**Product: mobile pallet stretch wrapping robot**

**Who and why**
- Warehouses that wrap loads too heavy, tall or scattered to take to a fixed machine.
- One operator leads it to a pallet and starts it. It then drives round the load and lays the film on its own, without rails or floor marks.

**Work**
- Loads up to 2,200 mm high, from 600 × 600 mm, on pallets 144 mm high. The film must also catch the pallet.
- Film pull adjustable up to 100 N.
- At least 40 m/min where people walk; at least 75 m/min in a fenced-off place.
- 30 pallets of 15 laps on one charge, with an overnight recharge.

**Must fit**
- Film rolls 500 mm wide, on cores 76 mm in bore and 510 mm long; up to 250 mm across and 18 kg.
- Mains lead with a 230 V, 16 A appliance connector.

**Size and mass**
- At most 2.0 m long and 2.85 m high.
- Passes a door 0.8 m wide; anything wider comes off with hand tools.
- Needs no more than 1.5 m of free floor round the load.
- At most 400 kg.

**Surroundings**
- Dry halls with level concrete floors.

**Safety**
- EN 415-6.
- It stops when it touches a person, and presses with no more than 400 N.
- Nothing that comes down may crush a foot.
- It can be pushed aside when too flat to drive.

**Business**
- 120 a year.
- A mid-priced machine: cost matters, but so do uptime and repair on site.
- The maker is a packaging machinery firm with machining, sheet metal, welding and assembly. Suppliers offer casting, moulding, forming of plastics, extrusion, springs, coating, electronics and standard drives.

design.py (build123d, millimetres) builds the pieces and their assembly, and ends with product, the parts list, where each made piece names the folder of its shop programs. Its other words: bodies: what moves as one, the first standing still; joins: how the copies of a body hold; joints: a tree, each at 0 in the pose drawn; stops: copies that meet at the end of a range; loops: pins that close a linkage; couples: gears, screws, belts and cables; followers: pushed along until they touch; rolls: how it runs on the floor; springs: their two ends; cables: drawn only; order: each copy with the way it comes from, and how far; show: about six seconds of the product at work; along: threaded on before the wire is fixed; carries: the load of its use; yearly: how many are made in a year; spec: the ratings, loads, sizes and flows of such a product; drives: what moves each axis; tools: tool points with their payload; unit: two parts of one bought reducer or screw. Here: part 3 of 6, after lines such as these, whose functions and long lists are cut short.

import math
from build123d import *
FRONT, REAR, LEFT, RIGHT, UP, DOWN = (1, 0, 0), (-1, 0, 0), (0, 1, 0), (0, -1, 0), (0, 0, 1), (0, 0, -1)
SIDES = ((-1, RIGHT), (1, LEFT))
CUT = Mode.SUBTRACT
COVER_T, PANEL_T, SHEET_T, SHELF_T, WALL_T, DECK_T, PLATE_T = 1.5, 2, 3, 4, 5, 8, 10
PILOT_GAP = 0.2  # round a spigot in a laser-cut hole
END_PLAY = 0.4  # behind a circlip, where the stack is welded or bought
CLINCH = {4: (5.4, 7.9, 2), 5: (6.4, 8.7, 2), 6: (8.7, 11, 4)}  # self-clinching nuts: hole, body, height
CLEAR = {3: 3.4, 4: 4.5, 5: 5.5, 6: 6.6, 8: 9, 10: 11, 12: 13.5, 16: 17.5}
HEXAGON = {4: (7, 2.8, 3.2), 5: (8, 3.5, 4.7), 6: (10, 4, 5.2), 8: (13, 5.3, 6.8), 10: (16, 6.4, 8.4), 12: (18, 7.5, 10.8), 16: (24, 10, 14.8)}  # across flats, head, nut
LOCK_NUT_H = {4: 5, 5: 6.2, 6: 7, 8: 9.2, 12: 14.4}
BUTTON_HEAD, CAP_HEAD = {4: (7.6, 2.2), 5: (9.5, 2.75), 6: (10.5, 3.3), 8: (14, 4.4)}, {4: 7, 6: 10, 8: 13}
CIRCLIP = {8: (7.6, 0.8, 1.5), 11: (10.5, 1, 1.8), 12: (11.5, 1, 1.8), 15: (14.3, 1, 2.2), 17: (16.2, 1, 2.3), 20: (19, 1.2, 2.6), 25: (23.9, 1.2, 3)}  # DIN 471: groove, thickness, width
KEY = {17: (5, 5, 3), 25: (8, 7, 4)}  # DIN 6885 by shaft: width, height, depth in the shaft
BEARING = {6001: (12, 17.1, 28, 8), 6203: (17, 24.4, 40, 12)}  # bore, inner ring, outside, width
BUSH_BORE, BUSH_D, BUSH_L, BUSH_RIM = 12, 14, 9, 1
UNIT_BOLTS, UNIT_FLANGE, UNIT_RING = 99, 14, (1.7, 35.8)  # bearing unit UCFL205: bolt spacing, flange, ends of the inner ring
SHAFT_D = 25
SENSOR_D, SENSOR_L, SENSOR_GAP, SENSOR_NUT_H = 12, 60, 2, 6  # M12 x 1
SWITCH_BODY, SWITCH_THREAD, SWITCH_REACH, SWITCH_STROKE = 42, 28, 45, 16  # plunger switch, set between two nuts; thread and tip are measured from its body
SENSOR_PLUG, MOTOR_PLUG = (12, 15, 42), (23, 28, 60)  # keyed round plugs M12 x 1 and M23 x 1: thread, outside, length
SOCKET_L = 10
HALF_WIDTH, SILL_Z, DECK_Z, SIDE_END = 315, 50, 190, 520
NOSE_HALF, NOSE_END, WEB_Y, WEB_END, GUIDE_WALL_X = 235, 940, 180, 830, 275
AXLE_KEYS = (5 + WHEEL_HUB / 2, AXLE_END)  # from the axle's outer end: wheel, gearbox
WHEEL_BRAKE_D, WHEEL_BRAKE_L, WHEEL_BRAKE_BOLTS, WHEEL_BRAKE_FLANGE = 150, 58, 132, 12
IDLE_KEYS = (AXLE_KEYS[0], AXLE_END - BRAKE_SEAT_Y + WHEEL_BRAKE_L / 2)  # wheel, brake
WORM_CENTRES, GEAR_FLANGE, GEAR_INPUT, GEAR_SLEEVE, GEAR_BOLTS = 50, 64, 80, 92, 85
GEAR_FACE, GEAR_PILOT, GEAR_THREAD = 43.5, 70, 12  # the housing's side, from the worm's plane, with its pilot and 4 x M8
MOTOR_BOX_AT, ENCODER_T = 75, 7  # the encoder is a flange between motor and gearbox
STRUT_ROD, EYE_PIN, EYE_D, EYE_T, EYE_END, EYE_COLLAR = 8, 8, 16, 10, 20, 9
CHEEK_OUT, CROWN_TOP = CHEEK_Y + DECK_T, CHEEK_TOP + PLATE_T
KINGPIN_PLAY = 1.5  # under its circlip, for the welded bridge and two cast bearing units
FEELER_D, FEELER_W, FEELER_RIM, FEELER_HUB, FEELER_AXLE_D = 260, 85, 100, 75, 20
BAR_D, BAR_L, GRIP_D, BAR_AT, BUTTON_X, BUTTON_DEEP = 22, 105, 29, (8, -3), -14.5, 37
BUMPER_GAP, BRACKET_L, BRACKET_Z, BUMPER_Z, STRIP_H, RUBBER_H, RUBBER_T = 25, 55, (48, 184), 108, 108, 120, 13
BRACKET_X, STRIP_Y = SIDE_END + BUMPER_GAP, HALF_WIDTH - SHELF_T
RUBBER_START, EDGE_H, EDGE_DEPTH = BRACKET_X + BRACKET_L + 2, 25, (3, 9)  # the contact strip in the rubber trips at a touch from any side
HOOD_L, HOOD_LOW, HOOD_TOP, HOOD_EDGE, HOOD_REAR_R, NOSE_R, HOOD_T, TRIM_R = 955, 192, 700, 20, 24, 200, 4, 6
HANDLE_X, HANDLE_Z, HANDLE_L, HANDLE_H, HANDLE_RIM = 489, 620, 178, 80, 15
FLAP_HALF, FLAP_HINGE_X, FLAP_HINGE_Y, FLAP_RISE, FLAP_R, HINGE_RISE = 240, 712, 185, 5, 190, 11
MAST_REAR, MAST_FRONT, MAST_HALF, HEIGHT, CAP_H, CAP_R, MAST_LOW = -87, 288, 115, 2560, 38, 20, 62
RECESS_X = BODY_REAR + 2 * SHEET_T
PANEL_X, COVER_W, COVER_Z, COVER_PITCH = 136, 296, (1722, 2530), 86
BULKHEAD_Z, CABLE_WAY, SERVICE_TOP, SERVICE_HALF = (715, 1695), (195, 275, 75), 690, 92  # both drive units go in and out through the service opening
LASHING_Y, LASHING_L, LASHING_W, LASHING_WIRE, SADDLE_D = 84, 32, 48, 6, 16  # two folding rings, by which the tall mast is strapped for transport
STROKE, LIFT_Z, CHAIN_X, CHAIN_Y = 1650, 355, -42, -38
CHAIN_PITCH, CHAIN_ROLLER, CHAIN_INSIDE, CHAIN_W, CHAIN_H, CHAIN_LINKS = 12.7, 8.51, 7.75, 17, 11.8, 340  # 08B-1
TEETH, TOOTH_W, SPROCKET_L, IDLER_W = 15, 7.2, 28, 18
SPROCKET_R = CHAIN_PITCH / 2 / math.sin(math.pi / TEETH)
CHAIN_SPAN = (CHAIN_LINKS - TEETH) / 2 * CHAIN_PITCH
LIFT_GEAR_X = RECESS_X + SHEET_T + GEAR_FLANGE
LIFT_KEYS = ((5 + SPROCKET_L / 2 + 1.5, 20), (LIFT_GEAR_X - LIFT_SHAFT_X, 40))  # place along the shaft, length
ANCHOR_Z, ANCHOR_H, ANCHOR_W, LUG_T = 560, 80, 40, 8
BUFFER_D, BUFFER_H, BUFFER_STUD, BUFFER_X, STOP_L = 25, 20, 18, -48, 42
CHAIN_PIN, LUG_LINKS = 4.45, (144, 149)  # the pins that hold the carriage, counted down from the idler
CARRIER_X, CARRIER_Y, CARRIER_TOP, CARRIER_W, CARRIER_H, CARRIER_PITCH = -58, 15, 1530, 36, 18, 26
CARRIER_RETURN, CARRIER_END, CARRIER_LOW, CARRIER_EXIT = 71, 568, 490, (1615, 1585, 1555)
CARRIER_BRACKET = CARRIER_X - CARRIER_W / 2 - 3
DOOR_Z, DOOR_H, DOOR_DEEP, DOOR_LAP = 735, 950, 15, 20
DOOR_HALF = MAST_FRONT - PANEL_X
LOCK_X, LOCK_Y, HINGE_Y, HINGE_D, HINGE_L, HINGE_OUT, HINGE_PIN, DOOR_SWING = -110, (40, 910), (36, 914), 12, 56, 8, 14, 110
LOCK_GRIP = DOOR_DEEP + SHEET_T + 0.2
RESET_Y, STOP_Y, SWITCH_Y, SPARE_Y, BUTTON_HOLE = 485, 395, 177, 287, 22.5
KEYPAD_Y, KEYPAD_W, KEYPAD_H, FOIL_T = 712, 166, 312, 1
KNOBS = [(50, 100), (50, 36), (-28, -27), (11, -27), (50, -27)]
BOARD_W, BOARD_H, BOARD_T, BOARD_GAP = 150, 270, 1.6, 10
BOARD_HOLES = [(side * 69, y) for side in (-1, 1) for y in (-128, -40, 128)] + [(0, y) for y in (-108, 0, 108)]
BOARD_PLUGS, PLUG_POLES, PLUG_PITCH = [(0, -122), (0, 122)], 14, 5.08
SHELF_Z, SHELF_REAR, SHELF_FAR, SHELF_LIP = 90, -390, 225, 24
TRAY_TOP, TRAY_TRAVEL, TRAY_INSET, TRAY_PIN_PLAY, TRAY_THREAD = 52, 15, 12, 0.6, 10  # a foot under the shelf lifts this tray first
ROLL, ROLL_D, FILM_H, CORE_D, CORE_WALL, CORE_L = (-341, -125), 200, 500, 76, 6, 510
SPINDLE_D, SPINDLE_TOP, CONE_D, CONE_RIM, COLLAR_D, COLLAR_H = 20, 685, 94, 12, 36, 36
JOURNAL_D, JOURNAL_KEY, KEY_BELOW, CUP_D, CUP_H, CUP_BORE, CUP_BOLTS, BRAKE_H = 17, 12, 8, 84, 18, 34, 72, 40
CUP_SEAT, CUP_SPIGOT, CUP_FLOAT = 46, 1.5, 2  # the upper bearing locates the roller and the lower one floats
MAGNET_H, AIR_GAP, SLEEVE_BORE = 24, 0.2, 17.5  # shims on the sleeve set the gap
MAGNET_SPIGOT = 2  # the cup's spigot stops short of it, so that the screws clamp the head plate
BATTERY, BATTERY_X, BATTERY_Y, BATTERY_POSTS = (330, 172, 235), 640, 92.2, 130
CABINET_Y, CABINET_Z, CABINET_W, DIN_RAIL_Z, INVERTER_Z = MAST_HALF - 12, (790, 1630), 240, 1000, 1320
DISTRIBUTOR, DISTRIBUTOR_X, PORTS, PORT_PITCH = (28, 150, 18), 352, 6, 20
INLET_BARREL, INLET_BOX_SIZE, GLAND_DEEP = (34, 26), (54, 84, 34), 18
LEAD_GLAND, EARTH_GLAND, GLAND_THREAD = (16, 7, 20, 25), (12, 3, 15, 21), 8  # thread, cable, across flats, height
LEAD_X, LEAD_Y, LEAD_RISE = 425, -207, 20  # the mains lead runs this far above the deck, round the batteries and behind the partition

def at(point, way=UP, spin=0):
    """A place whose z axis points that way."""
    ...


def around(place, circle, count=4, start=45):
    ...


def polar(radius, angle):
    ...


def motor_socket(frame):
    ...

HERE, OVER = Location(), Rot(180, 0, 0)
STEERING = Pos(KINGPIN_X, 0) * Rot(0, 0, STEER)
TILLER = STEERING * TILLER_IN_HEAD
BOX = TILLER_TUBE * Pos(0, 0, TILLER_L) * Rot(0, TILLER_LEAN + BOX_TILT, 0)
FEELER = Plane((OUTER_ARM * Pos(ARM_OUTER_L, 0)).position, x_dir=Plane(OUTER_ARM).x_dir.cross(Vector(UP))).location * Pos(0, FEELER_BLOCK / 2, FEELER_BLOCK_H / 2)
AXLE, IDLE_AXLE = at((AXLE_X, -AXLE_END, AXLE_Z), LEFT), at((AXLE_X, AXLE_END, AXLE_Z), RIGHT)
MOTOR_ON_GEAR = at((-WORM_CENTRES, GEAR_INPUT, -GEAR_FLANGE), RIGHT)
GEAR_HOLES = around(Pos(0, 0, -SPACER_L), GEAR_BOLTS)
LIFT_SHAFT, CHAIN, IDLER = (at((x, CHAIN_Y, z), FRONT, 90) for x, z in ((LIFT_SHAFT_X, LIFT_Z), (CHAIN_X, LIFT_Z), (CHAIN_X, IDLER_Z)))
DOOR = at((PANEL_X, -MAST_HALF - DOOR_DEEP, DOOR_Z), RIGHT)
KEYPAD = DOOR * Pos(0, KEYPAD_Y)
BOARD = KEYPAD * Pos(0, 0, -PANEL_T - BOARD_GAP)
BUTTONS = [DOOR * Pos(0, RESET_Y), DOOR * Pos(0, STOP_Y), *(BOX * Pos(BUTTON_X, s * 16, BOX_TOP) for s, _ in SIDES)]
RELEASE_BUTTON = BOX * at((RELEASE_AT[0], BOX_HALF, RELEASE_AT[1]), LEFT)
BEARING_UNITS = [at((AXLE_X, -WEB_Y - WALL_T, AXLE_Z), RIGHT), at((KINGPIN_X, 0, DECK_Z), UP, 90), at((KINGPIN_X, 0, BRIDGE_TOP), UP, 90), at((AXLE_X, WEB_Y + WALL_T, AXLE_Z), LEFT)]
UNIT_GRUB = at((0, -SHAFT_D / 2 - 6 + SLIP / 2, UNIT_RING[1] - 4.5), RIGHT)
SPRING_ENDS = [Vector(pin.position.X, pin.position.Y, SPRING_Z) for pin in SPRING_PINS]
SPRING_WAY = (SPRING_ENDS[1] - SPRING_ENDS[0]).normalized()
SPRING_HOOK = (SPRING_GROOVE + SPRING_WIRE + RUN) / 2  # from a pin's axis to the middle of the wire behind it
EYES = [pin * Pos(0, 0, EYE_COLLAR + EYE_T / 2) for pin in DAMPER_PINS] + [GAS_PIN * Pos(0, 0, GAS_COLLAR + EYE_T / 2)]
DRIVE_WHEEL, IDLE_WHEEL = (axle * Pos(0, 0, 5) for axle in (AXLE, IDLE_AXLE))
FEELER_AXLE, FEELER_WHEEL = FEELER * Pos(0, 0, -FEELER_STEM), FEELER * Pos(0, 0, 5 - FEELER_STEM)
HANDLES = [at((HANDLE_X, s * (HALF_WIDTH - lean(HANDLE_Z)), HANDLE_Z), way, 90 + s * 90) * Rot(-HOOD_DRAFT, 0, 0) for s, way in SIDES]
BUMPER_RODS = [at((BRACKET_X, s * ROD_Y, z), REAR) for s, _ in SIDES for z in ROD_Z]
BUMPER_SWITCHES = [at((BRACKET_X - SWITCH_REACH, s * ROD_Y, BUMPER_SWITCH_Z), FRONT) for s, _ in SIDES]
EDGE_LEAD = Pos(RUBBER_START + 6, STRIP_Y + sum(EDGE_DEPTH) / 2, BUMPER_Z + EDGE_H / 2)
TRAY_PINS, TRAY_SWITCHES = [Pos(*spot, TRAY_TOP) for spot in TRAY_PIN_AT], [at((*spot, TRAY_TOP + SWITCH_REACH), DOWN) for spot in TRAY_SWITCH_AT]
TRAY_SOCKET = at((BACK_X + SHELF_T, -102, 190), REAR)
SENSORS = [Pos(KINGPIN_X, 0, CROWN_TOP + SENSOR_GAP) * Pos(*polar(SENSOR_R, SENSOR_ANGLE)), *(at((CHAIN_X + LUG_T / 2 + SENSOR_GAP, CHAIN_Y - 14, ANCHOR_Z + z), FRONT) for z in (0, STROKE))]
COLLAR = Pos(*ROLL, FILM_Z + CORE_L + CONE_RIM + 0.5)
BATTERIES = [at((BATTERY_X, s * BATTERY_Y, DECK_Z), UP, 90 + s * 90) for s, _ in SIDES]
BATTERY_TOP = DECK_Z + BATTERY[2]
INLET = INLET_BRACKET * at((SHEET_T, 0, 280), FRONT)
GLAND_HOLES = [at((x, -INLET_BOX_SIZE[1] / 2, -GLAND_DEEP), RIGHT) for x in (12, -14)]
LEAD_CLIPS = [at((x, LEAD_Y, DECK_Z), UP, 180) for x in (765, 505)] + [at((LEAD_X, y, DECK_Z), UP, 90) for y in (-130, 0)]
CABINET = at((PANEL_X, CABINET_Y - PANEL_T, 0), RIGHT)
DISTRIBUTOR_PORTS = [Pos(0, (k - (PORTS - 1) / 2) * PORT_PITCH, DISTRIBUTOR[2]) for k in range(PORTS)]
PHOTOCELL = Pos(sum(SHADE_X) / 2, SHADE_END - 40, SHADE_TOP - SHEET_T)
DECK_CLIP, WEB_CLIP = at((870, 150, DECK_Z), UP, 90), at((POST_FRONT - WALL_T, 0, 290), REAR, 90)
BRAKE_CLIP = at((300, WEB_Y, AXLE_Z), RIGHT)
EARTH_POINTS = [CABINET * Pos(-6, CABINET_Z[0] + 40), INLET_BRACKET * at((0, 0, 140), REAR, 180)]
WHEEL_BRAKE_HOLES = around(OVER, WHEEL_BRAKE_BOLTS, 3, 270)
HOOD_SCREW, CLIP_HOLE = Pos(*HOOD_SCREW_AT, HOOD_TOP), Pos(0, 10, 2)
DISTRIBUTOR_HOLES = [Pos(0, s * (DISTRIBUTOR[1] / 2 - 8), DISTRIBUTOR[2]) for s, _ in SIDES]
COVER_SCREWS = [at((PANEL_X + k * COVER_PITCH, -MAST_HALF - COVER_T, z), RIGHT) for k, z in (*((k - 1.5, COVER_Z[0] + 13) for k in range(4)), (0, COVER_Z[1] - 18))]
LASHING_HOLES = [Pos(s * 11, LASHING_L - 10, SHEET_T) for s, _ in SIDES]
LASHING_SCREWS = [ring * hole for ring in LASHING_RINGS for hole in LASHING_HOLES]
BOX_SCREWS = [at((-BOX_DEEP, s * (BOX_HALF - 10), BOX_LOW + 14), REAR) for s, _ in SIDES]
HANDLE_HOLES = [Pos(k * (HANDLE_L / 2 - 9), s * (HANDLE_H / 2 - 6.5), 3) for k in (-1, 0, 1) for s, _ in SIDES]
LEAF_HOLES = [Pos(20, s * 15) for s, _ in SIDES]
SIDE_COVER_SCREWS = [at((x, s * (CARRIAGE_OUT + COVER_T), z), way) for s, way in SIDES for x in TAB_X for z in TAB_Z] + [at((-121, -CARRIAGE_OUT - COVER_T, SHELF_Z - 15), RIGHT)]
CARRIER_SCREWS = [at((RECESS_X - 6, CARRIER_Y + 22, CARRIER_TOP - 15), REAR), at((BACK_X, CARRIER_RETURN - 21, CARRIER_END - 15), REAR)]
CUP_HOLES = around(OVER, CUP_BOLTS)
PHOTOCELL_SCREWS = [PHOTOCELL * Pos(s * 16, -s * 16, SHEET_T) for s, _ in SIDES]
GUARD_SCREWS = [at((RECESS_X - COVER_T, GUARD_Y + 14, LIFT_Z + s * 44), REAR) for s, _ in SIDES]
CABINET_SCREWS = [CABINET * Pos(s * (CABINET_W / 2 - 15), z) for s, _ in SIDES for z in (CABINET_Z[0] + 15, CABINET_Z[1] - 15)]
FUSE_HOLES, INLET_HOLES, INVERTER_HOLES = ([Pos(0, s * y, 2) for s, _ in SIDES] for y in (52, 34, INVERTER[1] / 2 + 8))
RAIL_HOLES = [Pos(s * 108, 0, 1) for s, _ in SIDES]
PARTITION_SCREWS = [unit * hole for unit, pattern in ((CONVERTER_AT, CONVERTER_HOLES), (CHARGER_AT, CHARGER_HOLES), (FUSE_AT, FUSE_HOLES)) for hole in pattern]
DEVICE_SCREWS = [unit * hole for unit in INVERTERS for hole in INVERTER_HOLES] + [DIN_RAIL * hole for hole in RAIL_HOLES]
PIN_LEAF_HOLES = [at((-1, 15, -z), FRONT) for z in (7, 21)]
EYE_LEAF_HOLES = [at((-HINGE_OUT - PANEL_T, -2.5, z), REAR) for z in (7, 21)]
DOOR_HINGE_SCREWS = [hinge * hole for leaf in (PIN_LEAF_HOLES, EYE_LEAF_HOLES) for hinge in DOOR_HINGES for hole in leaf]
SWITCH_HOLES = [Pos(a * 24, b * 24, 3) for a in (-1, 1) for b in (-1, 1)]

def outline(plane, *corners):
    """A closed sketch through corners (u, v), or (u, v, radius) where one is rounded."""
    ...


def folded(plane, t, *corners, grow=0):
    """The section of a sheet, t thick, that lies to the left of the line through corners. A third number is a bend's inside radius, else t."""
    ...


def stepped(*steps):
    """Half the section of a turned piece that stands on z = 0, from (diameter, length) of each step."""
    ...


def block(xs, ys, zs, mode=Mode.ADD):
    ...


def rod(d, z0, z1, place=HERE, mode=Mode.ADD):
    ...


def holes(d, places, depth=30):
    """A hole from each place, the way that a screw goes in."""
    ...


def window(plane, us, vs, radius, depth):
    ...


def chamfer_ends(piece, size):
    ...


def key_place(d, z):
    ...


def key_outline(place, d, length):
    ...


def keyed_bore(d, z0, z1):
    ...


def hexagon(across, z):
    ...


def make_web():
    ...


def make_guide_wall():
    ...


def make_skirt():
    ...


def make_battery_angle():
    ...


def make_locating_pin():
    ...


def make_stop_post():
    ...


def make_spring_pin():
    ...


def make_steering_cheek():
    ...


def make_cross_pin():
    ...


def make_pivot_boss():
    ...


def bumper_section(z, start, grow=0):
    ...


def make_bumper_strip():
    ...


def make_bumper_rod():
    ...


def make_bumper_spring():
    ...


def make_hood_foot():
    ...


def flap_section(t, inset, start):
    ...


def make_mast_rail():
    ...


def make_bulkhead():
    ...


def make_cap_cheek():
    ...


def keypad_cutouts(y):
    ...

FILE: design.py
def make_door():
    deep, zone = 0.5 - DOOR_DEEP, 2.5 * PANEL_T
    with BuildPart() as door:
        extrude(folded(Plane.XZ.offset(-zone), PANEL_T, (DOOR_HALF, deep), (DOOR_HALF, 0), (-DOOR_HALF, 0), (-DOOR_HALF, deep)), DOOR_H - 2 * zone, dir=LEFT)
        extrude(folded(Plane.YZ, PANEL_T, (DOOR_H, deep), (DOOR_H, 0), (0, 0), (0, deep)), DOOR_HALF - zone, both=True)
        keypad_cutouts(KEYPAD_Y)
        holes(4.2, [Pos(x, KEYPAD_Y + y) for x, y in BOARD_HOLES])
        holes(BUTTON_HOLE, [Pos(0, RESET_Y), Pos(0, STOP_Y)])
        holes(12.5, [Pos(0, SWITCH_Y)])
        holes(CLEAR[4], [DOOR.inverse() * screw for screw in DOOR_HINGE_SCREWS[4:]], PANEL_T)
        holes(CLEAR[4], [Pos(0, SWITCH_Y) * hole for hole in SWITCH_HOLES] + [Pos(a * 36, SPARE_Y + b * 47) for a in (-1, 1) for b in (-1, 1)])
        with BuildSketch():  # the locks' holes have two flats
            with Locations(*[(LOCK_X, y) for y in LOCK_Y]):
                Circle(9.6)
                Rectangle(20, 16.2, mode=Mode.INTERSECT)
        extrude(amount=-PANEL_T, mode=CUT)
    return door.part


def make_keypad_face():
    with BuildPart() as face:
        with BuildSketch():
            RectangleRounded(KEYPAD_W, KEYPAD_H, 5)
        extrude(amount=FOIL_T)
        keypad_cutouts(0)
    return face.part


def make_control_board():
    with BuildPart() as board:
        with BuildSketch():
            Rectangle(BOARD_W, BOARD_H)
        extrude(amount=BOARD_T)
        holes(3.2, [Pos(x, y, BOARD_T) for x, y in BOARD_HOLES])
        holes(2, [Pos(x + s * 4.4, y - 0.5, BOARD_T) for x, y in KNOBS for s, _ in SIDES])  # the potentiometers' lugs
    return board.part


def make_cabinet_plate():
    with BuildPart() as plate:
        extrude(outline(Plane.XY, (-CABINET_W / 2, CABINET_Z[0], 5), (CABINET_W / 2, CABINET_Z[0], 5), (CABINET_W / 2, CABINET_Z[1], 5), (-CABINET_W / 2, CABINET_Z[1], 5)), PANEL_T, dir=DOWN)
        holes(CLEAR[6], [CABINET.inverse() * screw for screw in CABINET_SCREWS])
        holes(CLINCH[4][0], [CABINET.inverse() * screw for screw in DEVICE_SCREWS + EARTH_POINTS[:1]])
    return plate.part


# ---------------------------------------------------------------- bought: fasteners

def shank(d, length):
    revolve(outline(Plane.XZ, (0, 0), (d / 2, 0), (d / 2, 0.6 - length), (d / 2 - 0.6, -length), (0, -length)), Axis.Z)


def make_button_screw(d, length):
    head, h = BUTTON_HEAD[d]
    with BuildPart() as screw:
        with BuildSketch(Plane.XZ):
            with BuildLine():
                Polyline((0.2 * head, h), (0, h), (0, 0), (head / 2, 0), (head / 2, 0.15 * h))
                ThreePointArc((head / 2, 0.15 * h), (0.38 * head, 0.7 * h), (0.2 * head, h))
            make_face()
        revolve(axis=Axis.Z)
        extrude(hexagon(0.6 * d, h), -0.6 * h, mode=CUT)
        shank(d, length)
    return screw.part


def make_cap_screw(d, length):
    with BuildPart() as screw:
        rod(CAP_HEAD[d], 0, d)
        extrude(hexagon(0.75 * d, d), -0.55 * d, mode=CUT)
        shank(d, length)
    return screw.part


def make_pan_screw(d, length, head, h):
    with BuildPart() as screw:
        revolve(outline(Plane.XZ, (0, 0), (head / 2, 0), (head / 2, h, h / 2), (0, h)), Axis.Z)
        with Locations(Pos(0, 0, h), Pos(0, 0, h) * Rot(0, 0, 90)):
            Box(head / 2, 0.7, h, mode=CUT)
        shank(d, length)
    return screw.part


def make_bolt(d, length):
    with BuildPart() as bolt:
        extrude(hexagon(HEXAGON[d][0], 0), HEXAGON[d][1])
        shank(d, length)
    return bolt.part


def make_nut(d, across, h):
    with BuildPart() as nut:
        extrude(hexagon(across, 0), h)
        rod(d, 0, h, mode=CUT)
    return nut.part


def make_lock_nut(d):
    across, _, h = HEXAGON[d]
    with BuildPart() as nut:
        extrude(hexagon(across, 0), h)
        rod(0.87 * across, h, LOCK_NUT_H[d])
        rod(d, 0, 2 * h, mode=CUT)
    return nut.part


def make_clinch_nut(d):
    hole, body, h = CLINCH[d]
    with BuildPart() as nut:
        rod(body, 0, h)
        rod(hole, -0.9, 0)
        rod(d, -1, h, mode=CUT)
    return nut.part


def make_ring(bore, outside, h):
    """A washer, a standoff, a tread or a ring of a bearing."""
    with BuildPart() as ring:
        rod(outside, 0, h)
        rod(bore, 0, h, mode=CUT)
    return ring.part


def make_set_screw(d, length):
    with BuildPart() as screw:
        shank(d, length)
        extrude(hexagon(d / 2, 0), -2.3, mode=CUT)
    return screw.part


def make_circlip(d):
    floor, t, width = CIRCLIP[d]
    with BuildPart() as clip:
        with BuildSketch():
            Circle(floor / 2 + width)
            Circle(floor / 2, mode=CUT)
            Rectangle(d / 6, d, align=(Align.CENTER, Align.MAX), mode=CUT)
        extrude(amount=t)
    return clip.part


def make_key(d, length):
    with BuildPart() as key:
        extrude(key_outline(HERE, d, length), KEY[d][1])
    return key.part


def make_star_knob(size, d, stud):
    with BuildPart() as knob:
        with BuildSketch(Plane.XY.offset(size / 3)) as star:
            Circle(size / 2)
            with PolarLocations(0.56 * size, 7):
                Circle(0.15 * size, mode=CUT)
            fillet(star.vertices(), 0.06 * size)
        extrude(amount=size / 3)
        fillet(knob.faces().sort_by(Axis.Z)[-1].edges(), 0.04 * size)
        rod(d + 6, 0, size / 3)
        shank(d, stud)
    return knob.part


def make_hole_plug():
    with BuildPart() as plug:
        revolve(outline(Plane.XZ, (0, 2), (10, 2, 1.5), (10, 0), (7.95, 0), (7.95, -COVER_T), (8.4, -COVER_T - 0.3), (7.5, -8), (7, -8), (7, 0), (0, 0)), Axis.Z)
        for turn in (0, 90):
            with Locations(Pos(0, 0, -4) * Rot(0, 0, turn)):
                Box(20, 3, 8, mode=CUT)
    return plug.part


# ---------------------------------------------------------------- bought: bearings and wheels

def make_bush():
    with BuildPart() as bush:
        rod(BUSH_D, BUSH_RIM - BUSH_L, 0)
        rod(20, 0, BUSH_RIM)
        rod(BUSH_BORE, -BUSH_L, BUSH_L, mode=CUT)
    return bush.part


def make_inner_ring(number):
    bore, ring, _, width = BEARING[number]
    return make_ring(bore, ring, width)


def make_outer_ring(number):
    _, ring, outside, width = BEARING[number]
    return make_ring(ring + 0.1, outside, width)

def make_unit_housing():
    with BuildPart() as housing:
        with BuildSketch():
            Circle(34)
            with GridLocations(UNIT_BOLTS, 0, 2, 1):
                Circle(15.5)
            make_hull()
        extrude(amount=UNIT_FLANGE)
        revolve(outline(Plane.XZ, (0, UNIT_FLANGE), (32, UNIT_FLANGE), (31, 27, 2), (0, 27)), Axis.Z)
        holes(33.8, [OVER])
        holes(50, [OVER], 7.5)
        holes(16, [Pos(s * UNIT_BOLTS / 2, 0) * OVER for s, _ in SIDES])
    return housing.part


def make_unit_ring():
    with BuildPart() as ring:
        rod(33.7, *UNIT_RING)
        rod(SHAFT_D, *UNIT_RING, mode=CUT)
        holes(6, [UNIT_GRUB], 8)
    return ring.part


def make_wheel_centre(rim, width, hub, bore, keyed=False):
    with BuildPart() as centre:
        boss, a, b = bore / 2 + 13, (hub - width) / 2, (hub + width) / 2
        half = [(boss, 0), (boss, hub / 2 - 3, 4), (rim / 2 - 5, hub / 2 - 3, 4), (rim / 2 - 5, a), (rim / 2, a)]
        revolve(outline(Plane.XZ, (0, 0), *half, *[(r, hub - z, *corner) for r, z, *corner in half[::-1]], (0, hub)), Axis.Z)
        keyed_bore(bore, 0, hub) if keyed else rod(bore, 0, hub, mode=CUT)
    return centre.part


def make_tread(d, rim, width, hub, crown):
    a, b = (hub - width) / 2, (hub + width) / 2
    with BuildPart() as tread:
        revolve(outline(Plane.XZ, (rim / 2, a), (d / 2, a, crown), (d / 2, b, crown), (rim / 2, b)), Axis.Z)
    return tread.part


def make_feeler_tyre():
    a, b = (FEELER_HUB - FEELER_W) / 2, (FEELER_HUB + FEELER_W) / 2
    with BuildPart() as tyre:
        for inset, mode in ((0, Mode.ADD), (7, CUT)):
            inner, outer = FEELER_RIM / 2 + inset, FEELER_D / 2 - inset
            revolve(outline(Plane.XZ, (inner, a + inset, 20 - inset), (outer, a + inset, 38 - inset), (outer, b - inset, 38 - inset), (inner, b - inset, 20 - inset)), Axis.Z, mode=mode)
    return tyre.part


# ---------------------------------------------------------------- bought: drives

def make_gearbox(frame):
    worm, middle = MOTOR_ON_GEAR, -GEAR_FLANGE
    with BuildPart() as housing:
        extrude(outline(Plane.XY.offset(middle), (50, -50, 18), (50, 58, 18), (-84, 58, 10), (-84, -50, 10)), 42, both=True)
        rod(98, middle - GEAR_FACE, middle + GEAR_FACE)
        rod(GEAR_PILOT, middle - GEAR_SLEEVE / 2, middle + GEAR_SLEEVE / 2)
        rod(56, 0, GEAR_INPUT, worm)
        rod(frame["flange"], 0, 9, worm)
        rod(40.1, 2 * middle, 0, mode=CUT)
        rod(80, middle - 14, middle + 14, mode=CUT)
        rod(22, 0, GEAR_INPUT + 36, worm, CUT)
        holes(8, GEAR_HOLES, GEAR_THREAD + 2)
    return housing.part


def make_worm_wheel():
    with BuildPart() as wheel:
        rod(40, -GEAR_SLEEVE / 2, GEAR_SLEEVE / 2)
        rod(78, -13, 13)
        rod(52, -13.95, 13.95)
        keyed_bore(SHAFT_D, -GEAR_SLEEVE / 2, GEAR_SLEEVE / 2)
    return wheel.part


def make_motor(frame):
    r, end, fan = frame["fins"] / 2, -frame["length"], frame["cowl"] - frame["length"]
    with BuildPart() as motor:
        revolve(outline(Plane.XZ, (0, 0), (frame["flange"] / 2, 0), (frame["flange"] / 2, -22), (r, -34), (r, end, 14), (0, end)), Axis.Z)
        with BuildSketch(Plane.XY.offset(fan)):
            with PolarLocations(r, 19, 45, 270, endpoint=True):
                Rectangle(22, 11)
        extrude(amount=-fan - 22, mode=CUT)
        extrude(outline(Plane.YZ.offset(r - 20), *[(a * frame["box"] / 2, b * frame["box"] / 2 - MOTOR_BOX_AT, 8) for a, b in ((-1, -1), (1, -1), (1, 1), (-1, 1))]), frame["reach"] - r + 20, dir=FRONT)
        rod(MOTOR_PLUG[0], 0, SOCKET_L, motor_socket(frame))
        rod(frame["shaft"] + 0.1, fan - 45, 0, mode=CUT)
        rod(r, fan + 20, -35, mode=CUT)
        rod(2 * r - 16, end + 4, fan - 4, mode=CUT)
    return motor.part


def make_motor_brake(frame):
    (d, length), shield = frame["brake"], frame["cowl"] - frame["length"] - 4
    with BuildPart() as brake:  # under the cowl; its springs close it, and it has no lever that could be left open
        rod(d, shield - length, shield)
        rod(frame["shaft"] + 0.1, shield - length, shield, mode=CUT)
    return brake.part


def make_encoder(frame):
    r = frame["flange"] / 2
    with BuildPart() as encoder:  # its two tracks give speed and direction
        rod(2 * r, -ENCODER_T, 0)
        rod(ENCODER_T - 1, r - 2, r + 8, at((0, 0, -ENCODER_T / 2), FRONT))
        rod(frame["shaft"] + 0.1, -ENCODER_T, 0, mode=CUT)
    return encoder.part


def make_wheel_brake():
    with BuildPart() as brake:  # flange, the room for the friction disc, armature and magnet
        revolve(stepped((WHEEL_BRAKE_D, WHEEL_BRAKE_FLANGE), (WHEEL_BRAKE_D - 4, 10), (WHEEL_BRAKE_D, WHEEL_BRAKE_L - WHEEL_BRAKE_FLANGE - 10)), Axis.Z)
        chamfer_ends(brake, 1)
        rod(116, WHEEL_BRAKE_FLANGE, WHEEL_BRAKE_FLANGE + 10, mode=CUT)
        rod(44, 0, WHEEL_BRAKE_L, mode=CUT)
        holes(6, WHEEL_BRAKE_HOLES, WHEEL_BRAKE_FLANGE)
    return brake.part


def make_wheel_brake_disc():
    with BuildPart() as disc:
        rod(42, 1, WHEEL_BRAKE_L - 1)
        rod(114, WHEEL_BRAKE_FLANGE + 0.1, WHEEL_BRAKE_FLANGE + 9.9)
        keyed_bore(SHAFT_D, 0, WHEEL_BRAKE_L)
    return disc.part


def make_rotor(frame):
    fan, worm = frame["cowl"] - frame["length"], ENCODER_T + GEAR_INPUT
    with BuildPart() as rotor:  # with the worm on its shaft
        rod(frame["shaft"], fan - 42, worm + 34)
        rod(20, worm - 25, worm + 25)
        rod(frame["fins"] / 2 - 1, fan + 22, -37)
    return rotor.part


def toothed_disc(z, phase):
    with BuildSketch(Plane.XY.offset(z)) as disc:
        Circle(SPROCKET_R + 2.5)
        with PolarLocations(SPROCKET_R, TEETH, phase):
            Circle(CHAIN_ROLLER / 2 + 0.1, mode=CUT)
            Polygon((0, -4.3), (4, -5.3), (4, 5.3), (0, 4.3), align=None, mode=CUT)
    return disc.sketch


def make_sprocket():
    with BuildPart() as sprocket:
        extrude(toothed_disc(SPROCKET_L - TOOTH_W, 90), TOOTH_W)
        rod(45, 0, SPROCKET_L)
        keyed_bore(SHAFT_D, 0, SPROCKET_L)
    return sprocket.part


def make_idler():
    with BuildPart() as idler:
        extrude(toothed_disc(-TOOTH_W / 2, 90 - 180 / TEETH), TOOTH_W)
        rod(44, -6, 6)
        rod(24.1, -6, 6, mode=CUT)
    return idler.part


def make_chain():
    half, wrap = CHAIN_LINKS // 2, 360 / TEETH
    pins = [(k * CHAIN_PITCH, SPROCKET_R) for k in range(half) if k * CHAIN_PITCH <= CHAIN_SPAN]
    pins += [Vector(CHAIN_SPAN, 0) + polar(SPROCKET_R, 90 - wrap * (k + 0.5)) for k in range(half - len(pins))]
    back = [Vector(CHAIN_SPAN, 0) - pin for pin in pins]
    with BuildPart() as chain:
        with BuildSketch(Plane.XY.offset(-CHAIN_W / 2), Plane.XY.offset(CHAIN_INSIDE / 2)):
            with Locations((CHAIN_SPAN / 2, 0)):
                SlotCenterToCenter(CHAIN_SPAN, 2 * SPROCKET_R + CHAIN_H)
                SlotCenterToCenter(CHAIN_SPAN, 2 * SPROCKET_R - CHAIN_H, mode=CUT)
        extrude(amount=(CHAIN_W - CHAIN_INSIDE) / 2)
        with BuildSketch():
            with Locations(*pins, *back[:LUG_LINKS[0]], *back[LUG_LINKS[1] + 1:]):
                Circle(CHAIN_ROLLER / 2)
            with Locations(*[back[k] for k in LUG_LINKS]):
                Circle(CHAIN_PIN / 2)
        extrude(amount=CHAIN_INSIDE / 2 + 1, both=True)
        with BuildSketch():  # between the plates of the connecting links, which straddle the lug
            with Locations((back[LUG_LINKS[0]] + back[LUG_LINKS[1]]) / 2):
                Rectangle(ANCHOR_H, 2 * CHAIN_H)
            with Locations(*[back[k] for k in LUG_LINKS]):
                Circle(CHAIN_PIN / 2, mode=CUT)
        extrude(amount=LUG_T / 2 + 0.2, both=True, mode=CUT)
    return chain.part


def make_buffer():
    with BuildPart() as buffer:
        rod(BUFFER_D, 0, BUFFER_H)
        shank(6, BUFFER_STUD)
    return buffer.part


def strut_eye():
    rod(EYE_D, -EYE_T / 2, EYE_T / 2)
    block((0, EYE_END), (-6, 6), (-EYE_T / 2, EYE_T / 2))
    rod(EYE_PIN + 0.1, -EYE_T, EYE_T, mode=CUT)


def make_strut_tube(size):
    along = at((EYE_END, 0, 0), FRONT)
    with BuildPart() as tube:
        strut_eye()
        rod(size["tube"], 0, size["body"], along)
        rod(STRUT_ROD + 0.2, 6, size["body"], along, CUT)
    return tube.part


def make_strut_rod(size):
    with BuildPart() as piston:
        strut_eye()
        rod(STRUT_ROD, EYE_END, size["length"] - size["stroke"] - EYE_END - 8, at((0, 0, 0), FRONT))
    return piston.part


def make_brake_magnet():
    with BuildPart() as magnet:  # its spigot centres it, and shuts the bearing's outer ring in
        rod(CUP_SEAT - PILOT_GAP, -MAGNET_SPIGOT, 0)
        rod(CUP_D, 0, 3)
        rod(62, 3, MAGNET_H)
        rod(CUP_BORE, -SHELF_T, 0, mode=CUT)
        holes(26, [OVER])
        holes(CLEAR[4], CUP_HOLES)
    return magnet.part


def make_brake_armature():
    with BuildPart() as armature:
        rod(62, MAGNET_H + AIR_GAP, 30)
        rod(30, 30, BRAKE_H)
        keyed_bore(JOURNAL_D, MAGNET_H, BRAKE_H)
    return armature.part


def carrier_links(y, top, count):
    for hollow, mode in ((0, Mode.ADD), (1, CUT)):
        w, h = CARRIER_W / 2 - 4 * hollow, CARRIER_H / 2 - 2.5 * hollow
        block((CARRIER_X - w, CARRIER_X + w), (y - h, y + h), (top - count * CARRIER_PITCH, top), mode)
    with Locations(*[(CARRIER_X, y, top - (k + 0.5) * CARRIER_PITCH) for k in range(count)]):
        Box(CARRIER_W - 8, CARRIER_H, CARRIER_PITCH / 2, mode=CUT)
    with Locations(*[at((CARRIER_X + s * CARRIER_W / 2, y, top - k * CARRIER_PITCH), way) for k in range(1, count) for s, way in ((-1, REAR), (1, FRONT))]):
        Cylinder(3, 2, mode=CUT)


def make_carrier_strand():
    count, middle = (CARRIER_TOP - CARRIER_LOW) // CARRIER_PITCH, (CARRIER_Y + CARRIER_RETURN) / 2
    with BuildPart() as strand:
        carrier_links(CARRIER_Y, CARRIER_TOP, count)
        with BuildSketch(Plane.XY.offset(CARRIER_LOW)):
            with Locations((CARRIER_X, CARRIER_Y)):
                Rectangle(CARRIER_W, CARRIER_H)
                Rectangle(CARRIER_W - 8, CARRIER_H - 5, mode=CUT)
        revolve(axis=Axis((0, middle, CARRIER_LOW), FRONT), revolution_arc=180)
        block((CARRIER_X + CARRIER_W / 2, RECESS_X), (CARRIER_Y - 9, CARRIER_Y + 9), (CARRIER_TOP - 26, CARRIER_TOP - 4))
        block((RECESS_X - 6, RECESS_X), (CARRIER_Y, CARRIER_Y + 31), (CARRIER_TOP - 26, CARRIER_TOP - 4))
        holes(CLEAR[6], CARRIER_SCREWS[:1])
    return strand.part


def make_carrier_end():
    with BuildPart() as end:
        carrier_links(CARRIER_RETURN, CARRIER_END, (CARRIER_END - CARRIER_LOW) // CARRIER_PITCH)
        block((CARRIER_BRACKET, CARRIER_BRACKET + 12), (CARRIER_RETURN - 30, CARRIER_RETURN - CARRIER_H / 2), (CARRIER_END - 26, CARRIER_END - 4))
        holes(6, CARRIER_SCREWS[1:], 100)
    return end.part


# ---------------------------------------------------------------- bought: fittings

def make_edge_contact():
    thin, thick = (bumper_section(BUMPER_Z, RUBBER_START, depth) for depth in EDGE_DEPTH)
    with BuildPart() as contact:
        extrude((thick - thin).faces().sort_by(SortBy.AREA)[-1], EDGE_H / 2, both=True)
    return contact.part


def make_bumper_rubber():
    with BuildPart() as rubber:
        extrude(bumper_section(BUMPER_Z, RUBBER_START, RUBBER_T), RUBBER_H / 2, both=True)
        rims = rubber.edges().group_by(Axis.Z)
        fillet([edge for edge in rims[0] + rims[-1] if edge.center().X > RUBBER_START + 0.5], RUBBER_T)
        add([make_bumper_strip(), make_edge_contact()], mode=CUT)
        rod(5, 0, RUBBER_H, EDGE_LEAD, CUT)
    return rubber.part


def make_grip():
    with BuildPart() as grip:
        r = BAR_D / 2 - 0.3  # stretched over the bar
        revolve(outline(Plane.XZ, (r, 0), (GRIP_D / 2, 0), (GRIP_D / 2, BAR_L, 5), (0, BAR_L), (0, BAR_L - 3), (r, BAR_L - 3)), Axis.Z)
    return grip.part


def make_handle():
    w, h = HANDLE_L - 2 * HANDLE_RIM - 1, HANDLE_H - 2 * HANDLE_RIM - 1
    with BuildPart() as handle:
        with BuildSketch():
            RectangleRounded(HANDLE_L, HANDLE_H, 8)
        extrude(amount=3)
        chamfer(handle.edges().group_by(Axis.Z)[-1], 1)
        with BuildSketch():
            RectangleRounded(w, h, 6)
        extrude(amount=-26)
        with BuildSketch(Plane.XY.offset(3)):
            RectangleRounded(w - 4, h - 4, 4)
        extrude(amount=-27, mode=CUT)
        block((2 - w / 2, w / 2 - 2), (h / 2 - 12, h / 2 - 1), (0, 3))  # the lip that the fingers pull on
        holes(CLEAR[4], HANDLE_HOLES)
    return handle.part


def make_flap_leaf(outer):
    """The outer leaf is on the hood and carries the pin; the inner one is on the flap."""
    way, low = (-1, -HINGE_RISE) if outer else (1, FLAP_RISE - HINGE_RISE)
    barrel = at((0, 0, 0), LEFT)
    with BuildPart() as leaf:
        block((way * 8, way * 28), (-25, 25), (low, low + 7))
        for y0, y1 in ((-25, -10.1), (10.1, 25)) if outer else ((-10, 10),):
            rod(12, y0, y1, barrel)
            block((0, way * 8), (y0, y1), (low, low + 7))
        rod(6, -25, 25, barrel) if outer else rod(6.1, -25, 25, barrel, CUT)
        holes(5, [Rot(0, 0, 180 * outer) * hole * Pos(0, 0, low) * OVER for hole in LEAF_HOLES])
    return leaf.part


def make_flap_trim():
    with BuildPart() as trim:
        extrude(flap_section(FLAP_RISE + COVER_T, -COVER_T, FLAP_HINGE_X + 8), 6, both=True)
        extrude(flap_section(COVER_T, 0, FLAP_HINGE_X), 3, both=True, mode=CUT)
        extrude(flap_section(COVER_T, 0, FLAP_HINGE_X), 6, dir=RIGHT, mode=CUT)
    return trim.part


def make_pin_leaf():
    with BuildPart() as leaf:
        rod(HINGE_D, -HINGE_L / 2, 0)
        rod(5, 0, HINGE_PIN)
        with Locations(Rot(0, 0, DOOR_SWING)):  # the door's flange comes to rest on this lug
            block((-HINGE_OUT, 0), (-HINGE_OUT, 0), (-HINGE_L / 2, 0))
        block((-HINGE_OUT, -1), (3, 22), (-HINGE_L / 2, 0))
        holes(CLEAR[4], PIN_LEAF_HOLES)
    return leaf.part


def make_eye_leaf():
    with BuildPart() as leaf:
        rod(HINGE_D, 0, HINGE_L / 2)
        block((-HINGE_OUT, 0), (-10, 2), (0, HINGE_L / 2))
        holes(5.1, [OVER], HINGE_PIN + 2)
        holes(4, EYE_LEAF_HOLES, 7)
    return leaf.part


def make_lock_barrel():
    with BuildPart() as barrel:
        rod(19, 0.5 - LOCK_GRIP, 0)
        block((-10, 10), (-8, 8), (-LOCK_GRIP, 0), Mode.INTERSECT)
        revolve(outline(Plane.XZ, (0, 0), (11.5, 0), (11.5, 2), (9.5, 4), (0, 4)), Axis.Z)
        rod(11.1, -LOCK_GRIP, 4, mode=CUT)
        rod(13.1, 2, 4, mode=CUT)
    return barrel.part


def make_lock_plug():
    with BuildPart() as plug:
        rod(11, -LOCK_GRIP, 2)
        rod(13, 2, 4)
        block((-3.5, 3.5), (-3.5, 3.5), (-LOCK_GRIP - 2, -LOCK_GRIP))
        block((-0.8, 0.8), (-4, 4), (-4, 4), CUT)
        holes(4, [Pos(0, 0, -LOCK_GRIP - 2) * OVER], 8)
    return plug.part


def make_lock_cam():
    with BuildPart() as cam:
        extrude(outline(Plane.XY.offset(-LOCK_GRIP), (9, -9, 8), (9, 9, 8), (-35, 9, 4), (-35, -9, 4)), 2, dir=DOWN)
        block((-3.5, 3.5), (-3.5, 3.5), (-LOCK_GRIP - 2, -LOCK_GRIP), CUT)
    return cam.part


def make_film_roll():
    core, end = CORE_D / 2 + CORE_WALL, (CORE_L - FILM_H) / 2
    with BuildPart() as roll:
        revolve(outline(Plane.XZ, (CORE_D / 2, 0), (core, 0), (core, end), (ROLL_D / 2, end, 10), (ROLL_D / 2, end + FILM_H, 10), (core, end + FILM_H), (core, CORE_L), (CORE_D / 2, CORE_L)), Axis.Z)
    return roll.part


# ---------------------------------------------------------------- bought: electrics

def make_button_head(rim, h):
    with BuildPart() as head:
        revolve(outline(Plane.XZ, (0, -20), (11, -20), (11, 0), (rim / 2, 0), (rim / 2, h, 1.5), (11, h), (11, h - 4), (0, h - 4)), Axis.Z)
    return head.part


def make_drive_button():
    with BuildPart() as button:  # its contacts lie in the threaded barrel
        revolve(outline(Plane.XZ, (0, -BUTTON_DEEP), (8, -BUTTON_DEEP), (8, 7 - BUTTON_DEEP), (10.5, 7 - BUTTON_DEEP), (10.5, -16), (11, -16), (11, 0), (12.5, 0), (12.5, 7, 1), (11, 7), (11, 3), (0, 3)), Axis.Z)
    return button.part


def make_button_cap(h):
    with BuildPart() as cap:
        revolve(outline(Plane.XZ, (0, h - 4), (11, h - 4), (11, h + 1.5, 1.5), (0, h + 1.5)), Axis.Z)
    return cap.part


def make_mushroom(h):
    with BuildPart() as head:
        revolve(outline(Plane.XZ, (0, h - 4), (11, h - 4), (11, h + 8), (30, h + 8), (30, h + 19, 7), (12, h + 24, 30), (0, h + 24)), Axis.Z)
    return head.part


def make_contact_block():
    with BuildPart() as contacts:
        rod(28, -PANEL_T - 20, -PANEL_T)
        block((-15, 15), (-20, 20), (-PANEL_T - 50, -PANEL_T - 20))
        rod(22, -PANEL_T - 19, 0, mode=CUT)
    return contacts.part


def make_switch_body():
    with BuildPart() as body:
        extrude(outline(Plane.XY.offset(-PANEL_T), *[(a * 31, b * 31, 6) for a, b in ((-1, -1), (1, -1), (1, 1), (-1, 1))]), 14, dir=DOWN)
        rod(58, -PANEL_T - 70, -PANEL_T - 14)
        block((-3, 3), (-3, 3), (-PANEL_T, 16))
        holes(4, SWITCH_HOLES, 19)
    return body.part


def make_switch_plate():
    with BuildPart() as plate:
        with BuildSketch():
            RectangleRounded(68, 68, 3)
            Circle(6, mode=CUT)
        extrude(amount=3)
        holes(CLEAR[4], SWITCH_HOLES)
    return plate.part


def make_switch_knob():
    with BuildPart() as knob:
        revolve(outline(Plane.XZ, (0, 3.5), (28, 3.5), (27, 16, 3), (0, 16)), Axis.Z)
        with BuildSketch(Plane.XY.offset(16)):
            SlotOverall(52, 13, rotation=90)
        extrude(amount=16, taper=5)
        block((-2.98, 2.98), (-2.98, 2.98), (0, 16), CUT)
    return knob.part


def make_potentiometer():
    with BuildPart() as pot:
        block((-5, 5), (-5.5, 5.5), (0, 8))
        rod(6, 8, BOARD_GAP + PANEL_T + 14)
        block((-3, 3), (-3, -1.5), (BOARD_GAP + PANEL_T + 2, BOARD_GAP + PANEL_T + 14), CUT)
    return pot.part


def make_dial_knob():
    with BuildPart() as knob:
        revolve(outline(Plane.XZ, (2.99, 2), (12.5, 2), (11.5, 18, 2), (0, 18), (0, 14), (2.99, 14)), Axis.Z)
        block((-3, 3), (-3, -1.5), (2, 14))
        block((-0.6, 0.6), (2, 13), (17.4, 18), CUT)
    return knob.part


def make_board_part(w, h, proud):
    """A key or the display, as tall as the door's face."""
    with BuildPart() as part:
        with BuildSketch():
            RectangleRounded(w, h, 1)
        extrude(amount=BOARD_GAP + PANEL_T + FOIL_T + proud)
    return part.part


def make_lamp():
    with BuildPart() as lamp:
        revolve(outline(Plane.XZ, (0, 0), (2.2, 0), (2.2, BOARD_GAP - 1), (1.5, BOARD_GAP - 1), (1.5, BOARD_GAP + 4.5, 1.4), (0, BOARD_GAP + 4.5)), Axis.Z)
    return lamp.part


def make_board_terminal():
    w = PLUG_POLES * PLUG_PITCH / 2
    with BuildPart() as header:
        block((-w - 1, w + 1), (-4.3, 4.3), (0, 12))
        block((-w, w), (-3.2, 3.2), (4, 12), CUT)
    return header.part


def make_board_plug():
    w = PLUG_POLES * PLUG_PITCH / 2
    with BuildPart() as plug:
        block((-w, w), (-3.2, 3.2), (4, 12))
        block((-w, w), (-7.5, 7.5), (12, 22))
        holes(3, [at(((k + 0.5) * PLUG_PITCH - w, 7.5, 17), LEFT) for k in range(PLUG_POLES)], 3)
    return plug.part


def make_round_plug(thread, d, length):
    with BuildPart() as plug:
        revolve(outline(Plane.XZ, (thread / 2, 0), (d / 2, 0), (d / 2, 0.7 * length), (0.3 * d, length), (0, length), (0, SOCKET_L + 1), (thread / 2, SOCKET_L + 1)), Axis.Z)
    return plug.part


def make_tray_socket():
    with BuildPart() as socket:
        extrude(hexagon(SENSOR_PLUG[1], -8), 8)
        rod(SENSOR_PLUG[0], 0, SHELF_T + SOCKET_L)
    return socket.part


def make_tray_plug():
    thread, d, _ = SENSOR_PLUG
    with BuildPart() as plug:
        rod(d, 0, 26)
        rod(13, 0, 33, at((0, 0, 18), LEFT))
        holes(thread, [OVER], SOCKET_L + 1)
    return plug.part


def make_distributor():
    w, d, h = DISTRIBUTOR
    with BuildPart() as distributor:
        with BuildSketch():
            RectangleRounded(w, d, 4)
        extrude(amount=h)
        for port in DISTRIBUTOR_PORTS:
            rod(SENSOR_PLUG[0], 0, SOCKET_L, port)
        holes(CLEAR[4], DISTRIBUTOR_HOLES)
    return distributor.part


def make_edge_guard():
    x0, x1, y = CABLE_WAY
    with BuildPart() as guard:
        extrude(outline(Plane.XY.offset(-2), *[(x, s * (y + 6), 21) for x, s in ((x0 - 6, -1), (x1 + 6, -1), (x1 + 6, 1), (x0 - 6, 1))]), SHEET_T + 4, dir=UP)
        window(Plane.XY, (x0 + 2, x1 - 2), (2 - y, y - 2), 13, 2 * SHEET_T)
        add(make_bulkhead(), mode=CUT)
    return guard.part


def make_lashing_ring():
    middle, inside = SADDLE_D / 2 + 1, LASHING_W - 2 * LASHING_WIRE
    with BuildPart() as ring:
        with BuildSketch(Pos(0, (LASHING_WIRE - LASHING_L) / 2, middle)):
            RectangleRounded(LASHING_W, LASHING_L, LASHING_WIRE + 2)
            RectangleRounded(inside, LASHING_L - 2 * LASHING_WIRE, 2, mode=CUT)
        extrude(amount=LASHING_WIRE / 2, both=True)
        fillet(ring.edges().filter_by(Plane.XY), LASHING_WIRE / 3)
        rod(SADDLE_D, 3 - inside / 2, inside / 2 - 3, at((0, 0, middle), FRONT))
        block((-inside / 2, inside / 2), (0, LASHING_L), (0, SHEET_T))
        holes(CLEAR[6], LASHING_HOLES)
    return ring.part


def make_grommet(hole, wall):
    r = hole / 2
    with BuildPart() as grommet:
        revolve(outline(Plane.XZ, (r - 2.5, 2), (r + 2, 2, 1), (r + 2, 0), (r, 0), (r, -wall), (r + 1, -wall), (r - 1, -wall - 2), (r - 2.5, -wall - 2)), Axis.Z)
    return grommet.part


def make_cable_clip():
    with BuildPart() as clip:
        block((-10, 10), (-10, 10), (0, 2))
        extrude(outline(Plane.YZ, (-6.5, 2), (6.5, 2), (6.5, 14, 5), (-6.5, 14, 5)), 4, both=True)
        rod(9, -10, 10, at((0, 0, 8), FRONT), CUT)
    return clip.part


def make_p_clip():
    loop = at((0, 0, 4), FRONT)
    with BuildPart() as clip:
        block((-5, 5), (0, 15), (0, 2))
        rod(7.6, -5, 5, loop)
        rod(5, -5, 5, loop, CUT)
        holes(CLEAR[4], [CLIP_HOLE])
    return clip.part


def make_lead_clip():
    loop = at((0, 0, LEAD_RISE), FRONT)
    with BuildPart() as clip:
        block((-5, 5), (-5, 15), (0, 2))
        block((-5, 5), (-2, 2), (2, LEAD_RISE))
        rod(11, -5, 5, loop)
        rod(LEAD_GLAND[1], -5, 5, loop, CUT)
        holes(CLEAR[4], [CLIP_HOLE])
    return clip.part


def make_gland(thread, bore, across, h):
    with BuildPart() as gland:
        rod(thread, -GLAND_THREAD, 0)
        revolve(outline(Plane.XZ, (0, 0), (thread / 2, 0), (thread / 2, h, 3), (0, h)), Axis.Z)
        for z, high in ((0, 4), (h / 2 - 2, h / 3)):
            extrude(hexagon(across, z), high)
        rod(bore, -GLAND_THREAD, h, mode=CUT)
    return gland.part


def make_earth_lug():
    with BuildPart() as lug:
        rod(8, 0, 0.8)
        block((-2, 2), (0, 10), (0, 0.8))
        rod(4.4, 8, 16, at((0, 0, 2.2), LEFT))
        holes(4.3, [OVER])
    return lug.part


def make_buzzer():
    with BuildPart() as buzzer:
        revolve(outline(Plane.XZ, (0, -40), (11, -40), (11, 0), (14.5, 0), (14.5, 8, 2), (0, 8)), Axis.Z)
        holes(2.5, around(Pos(0, 0, 8), 12, 6), 4)
    return buzzer.part


def make_sensor():
    with BuildPart() as sensor:
        rod(SENSOR_D, 0, SENSOR_L)
    return sensor.part


def make_limit_switch():
    with BuildPart() as switch:
        block((-9, 9), (-16, 16), (-SWITCH_BODY, 0))
        rod(SENSOR_D, 0, SWITCH_THREAD)
        rod(7.1, 1, SWITCH_THREAD, mode=CUT)
    return switch.part


def make_plunger():
    with BuildPart() as plunger:
        revolve(outline(Plane.XZ, (0, SWITCH_STROKE + 1), (3.5, SWITCH_STROKE + 1), (3.5, SWITCH_REACH, 2), (0, SWITCH_REACH)), Axis.Z)
    return plunger.part


def make_photocell():
    with BuildPart() as cell:
        extrude(outline(Plane.XY, *[(a * 25, b * 25, 3) for a, b in ((-1, -1), (1, -1), (1, 1), (-1, 1))]), 18, dir=DOWN)
        holes(12, [at((s * 9, 25, -9), LEFT) for s, _ in SIDES], 1.5)
        holes(4, [PHOTOCELL.inverse() * screw for screw in PHOTOCELL_SCREWS])
    return cell.part


def make_battery():
    w, d, h = BATTERY
    with BuildPart() as battery:
        with BuildSketch():
            RectangleRounded(w, d, 8)
        extrude(amount=h)
        for s, _ in SIDES:
            rod(20, h, h + 16, Pos(s * BATTERY_POSTS, 0))
    return battery.part


def make_boot():
    with BuildPart() as boot:
        revolve(outline(Plane.XZ, (9.7, 0), (17, 0), (17, 26, 8), (0, 26), (0, 16), (9.7, 16)), Axis.Z)
    return boot.part


def make_cased_unit(size, pattern, hole):
    """A case on a 2 mm flange, with cooling slots in its lid."""
    w, d, h = size
    x, y = (max(half, *(abs(tuple(spot.position)[k]) + 8 for spot in pattern)) for k, half in enumerate((w / 2, d / 2)))
    with BuildPart() as unit:
        block((-x, x), (-y, y), (0, 2))
        extrude(outline(Plane.XY, *[(a * w / 2, b * d / 2, 4) for a, b in ((-1, -1), (1, -1), (1, 1), (-1, 1))]), h, dir=UP)
        with Locations((0, 0, h)):
            with GridLocations(12, 0, int(w / 14), 1):
                Box(4, 0.6 * d, 6, mode=CUT)
        holes(CLEAR[hole], pattern)
    return unit.part


def make_inlet():
    with BuildPart() as inlet:
        extrude(outline(Plane.XY, *[(a * 26, b * 42, 6) for a, b in ((-1, -1), (1, -1), (1, 1), (-1, 1))]), 2, dir=UP)
        rod(INLET_BARREL[0], -INLET_BARREL[1], 0)
        rod(50, 2, 62)
        rod(44, 25, 62, mode=CUT)
        for place in around(HERE, 17.5, 3, 270):
            rod(5, 25, 58, place)
        holes(CLEAR[5], INLET_HOLES)
    return inlet.part


def make_inlet_box():
    w, h, deep = INLET_BOX_SIZE
    with BuildPart() as box:  # shuts the inlet's terminals in
        extrude(outline(Plane.XY, *[(a * w / 2, b * h / 2, 4) for a, b in ((-1, -1), (1, -1), (1, 1), (-1, 1))]), deep, dir=DOWN)
        window(Plane.XY, (3 - w / 2, w / 2 - 3), (15 - h / 2, h / 2 - 15), 3, deep - 3)
        holes(5, INLET_HOLES, 14)
        for hole, gland in zip(GLAND_HOLES, (LEAD_GLAND, EARTH_GLAND)):
            holes(gland[0], [hole], 20)
    return box.part


def make_din_rail():
    half = [(13.5, 0), (13.5, 6.5), (17.5, 6.5), (17.5, 7.5), (12.5, 7.5), (12.5, 1)]
    with BuildPart() as rail:  # top hat rail 35 x 7.5
        extrude(outline(Plane.YZ, *half, *[(-y, z) for y, z in half[::-1]]), CABINET_W / 2 - 4, both=True)
        holes(CLEAR[4], RAIL_HOLES)
    return rail.part


def make_rail_device(w, h, deep):
    with BuildPart() as device:
        half = [(17, 3), (17, 6.5), (17.5, 6.5), (17.5, 7.5)]
        shoulders = [(h / 2, 3), (h / 2, 0.65 * deep), (22.5, 0.65 * deep), (22.5, deep)]
        extrude(outline(Plane.YZ, *half[::-1], *shoulders, *[(-y, z) for y, z in shoulders[::-1] + half]), w / 2, both=True)
    return device.part


# ---------------------------------------------------------------- assembly

def shifted(places, z):
    return [place * Pos(0, 0, z) for place in places]


def behind(places, grip):
    """Where the nuts of these screws stand."""
    return [place * Pos(0, 0, -grip) * OVER for place in places]


UNIT_WASHERS = [unit * Pos(s * UNIT_BOLTS / 2, 0, UNIT_FLANGE) for unit in BEARING_UNITS for s, _ in SIDES]
BUMPER_BUSHES = behind(BUMPER_RODS, -BUMPER_GAP) + shifted(BUMPER_RODS, BRACKET_X - GUIDE_WALL_X)
SHAFT_CIRCLIPS = [DRIVE_WHEEL * OVER, IDLE_WHEEL * OVER, BEARING_UNITS[2] * Pos(0, 0, UNIT_RING[1] + KINGPIN_PLAY),
                  LIFT_SHAFT * Pos(0, 0, 5) * OVER, at((LIFT_GEAR_X + GEAR_SLEEVE / 2 + END_PLAY, CHAIN_Y, LIFT_Z), FRONT)]
PIN_CIRCLIPS = [TILLER * at((0, s * (CHEEK_OUT + END_PLAY), 0), way) for s, way in SIDES]
ROD_CIRCLIPS, TRAY_CIRCLIPS = shifted(BUMPER_BUSHES[4:], BUSH_RIM), shifted(TRAY_PINS, SHELF_Z - TRAY_TOP)
STRUT_CIRCLIPS = shifted(EYES, EYE_T / 2 + END_PLAY)
FEELER_CIRCLIPS = [FEELER_WHEEL * Pos(0, 0, -END_PLAY) * OVER, FEELER]
LONG_KEYS = [AXLE * key_place(SHAFT_D, z) for z in AXLE_KEYS] + [LIFT_SHAFT * key_place(SHAFT_D, LIFT_KEYS[1][0])] + [IDLE_AXLE * key_place(SHAFT_D, z) for z in IDLE_KEYS]
SENSOR_NUTS = [SENSORS[0] * Pos(0, 0, DECK_Z - CROWN_TOP - SENSOR_GAP)] + shifted(SENSORS[1:], RECESS_X + SHEET_T - SENSORS[1].position.X)
LIMIT_SWITCHES = BUMPER_SWITCHES + TRAY_SWITCHES

SWITCH_WALLS = [(SWITCH_REACH - BUMPER_GAP, WALL_T)] * 2 + [(TRAY_TOP + SWITCH_REACH - SHELF_Z + SHELF_T, SHELF_T)] * len(TRAY_SWITCHES)  # far face and thickness
SWITCH_NUTS = [switch * Pos(0, 0, z) for switch, (face, t) in zip(LIMIT_SWITCHES, SWITCH_WALLS) for z in (face - t - SENSOR_NUT_H, face)]
P_CLIPS = [DECK_CLIP, STEERING * WEB_CLIP, BRAKE_CLIP]
CLIP_SCREWS = [clip * CLIP_HOLE for clip in P_CLIPS + LEAD_CLIPS]
TRAY_PLUG = TRAY_SOCKET * Pos(0, 0, SHELF_T + 1)
CABINET_STANDOFFS = shifted(CABINET_SCREWS, CABINET_Y - PANEL_T - MAST_HALF)
BOARD_STANDOFFS = [KEYPAD * Pos(*hole) * OVER for hole in BOARD_HOLES]
BOARD_SCREWS = behind([BOARD * Pos(*hole) for hole in BOARD_HOLES], BOARD_T)
BOARD_TERMINALS = behind([BOARD * Pos(*spot) for spot in BOARD_PLUGS], BOARD_T)
HANDLE_SCREWS = [handle * hole for handle in HANDLES for hole in HANDLE_HOLES]
HANDLE_WASHERS = behind(HANDLE_SCREWS, 3 + HOOD_T)
BUTTON_NUTS = behind(BUTTONS[2:] + [RELEASE_BUTTON], PANEL_T)
POSTS = [[battery * Pos(s * BATTERY_POSTS, 0, BATTERY[2]) for battery in BATTERIES] for s, _ in SIDES]
UNIT_SCREWS = PARTITION_SCREWS + [INLET * hole for hole in INLET_HOLES]
COVER_NUTS, HINGE_NUTS = behind(COVER_SCREWS, COVER_T + SHEET_T), behind(DOOR_HINGE_SCREWS[:4], HINGE_OUT - 1 + SHEET_T)
BACK_NUTS = behind(GUARD_SCREWS, COVER_T + SHEET_T) + behind(CARRIER_SCREWS[:1], 6 + SHEET_T)
LASHING_NUTS = behind(LASHING_SCREWS, 2 * SHEET_T)
SIDE_COVER_NUTS = behind(SIDE_COVER_SCREWS[:-1], COVER_T + SHEET_T) + behind(SIDE_COVER_SCREWS[-1:], COVER_T + SHELF_T)
DEVICE_NUTS = behind([CABINET * Pos(screw.position.X - PANEL_X, screw.position.Z) for screw in DEVICE_SCREWS + EARTH_POINTS[:1]], PANEL_T)
BOX_NUTS, EARTH_NUT = behind([BOX * screw for screw in BOX_SCREWS], 2 * PANEL_T), behind(EARTH_POINTS[1:], SHEET_T)[0]
CLAMP = Pos(BATTERY_X, 0, BATTERY_TOP)
ROLL_KNOB = COLLAR * at((0, -SPINDLE_D / 2 - 16, COLLAR_H / 2), RIGHT)
SPRING = Plane(SPRING_ENDS[0] - SPRING_WAY * SPRING_HOOK, x_dir=SPRING_WAY.cross(Vector(UP)), z_dir=SPRING_WAY).location

if __name__ == "__main__":
    web, guide_wall, skirt, locating_pin, stop_post, spring_pin = make_web(), make_guide_wall(), make_skirt(), make_locating_pin(), make_stop_post(), make_spring_pin()
    cheek, cross_pin, pivot_boss, bumper_rod, bumper_spring = make_steering_cheek(), make_cross_pin(), make_pivot_boss(), make_bumper_rod(), make_bumper_spring()
    battery_angle, hood_foot, rail, bulkhead, cap_cheek = make_battery_angle(), make_hood_foot(), make_mast_rail(), make_bulkhead(), make_cap_cheek()
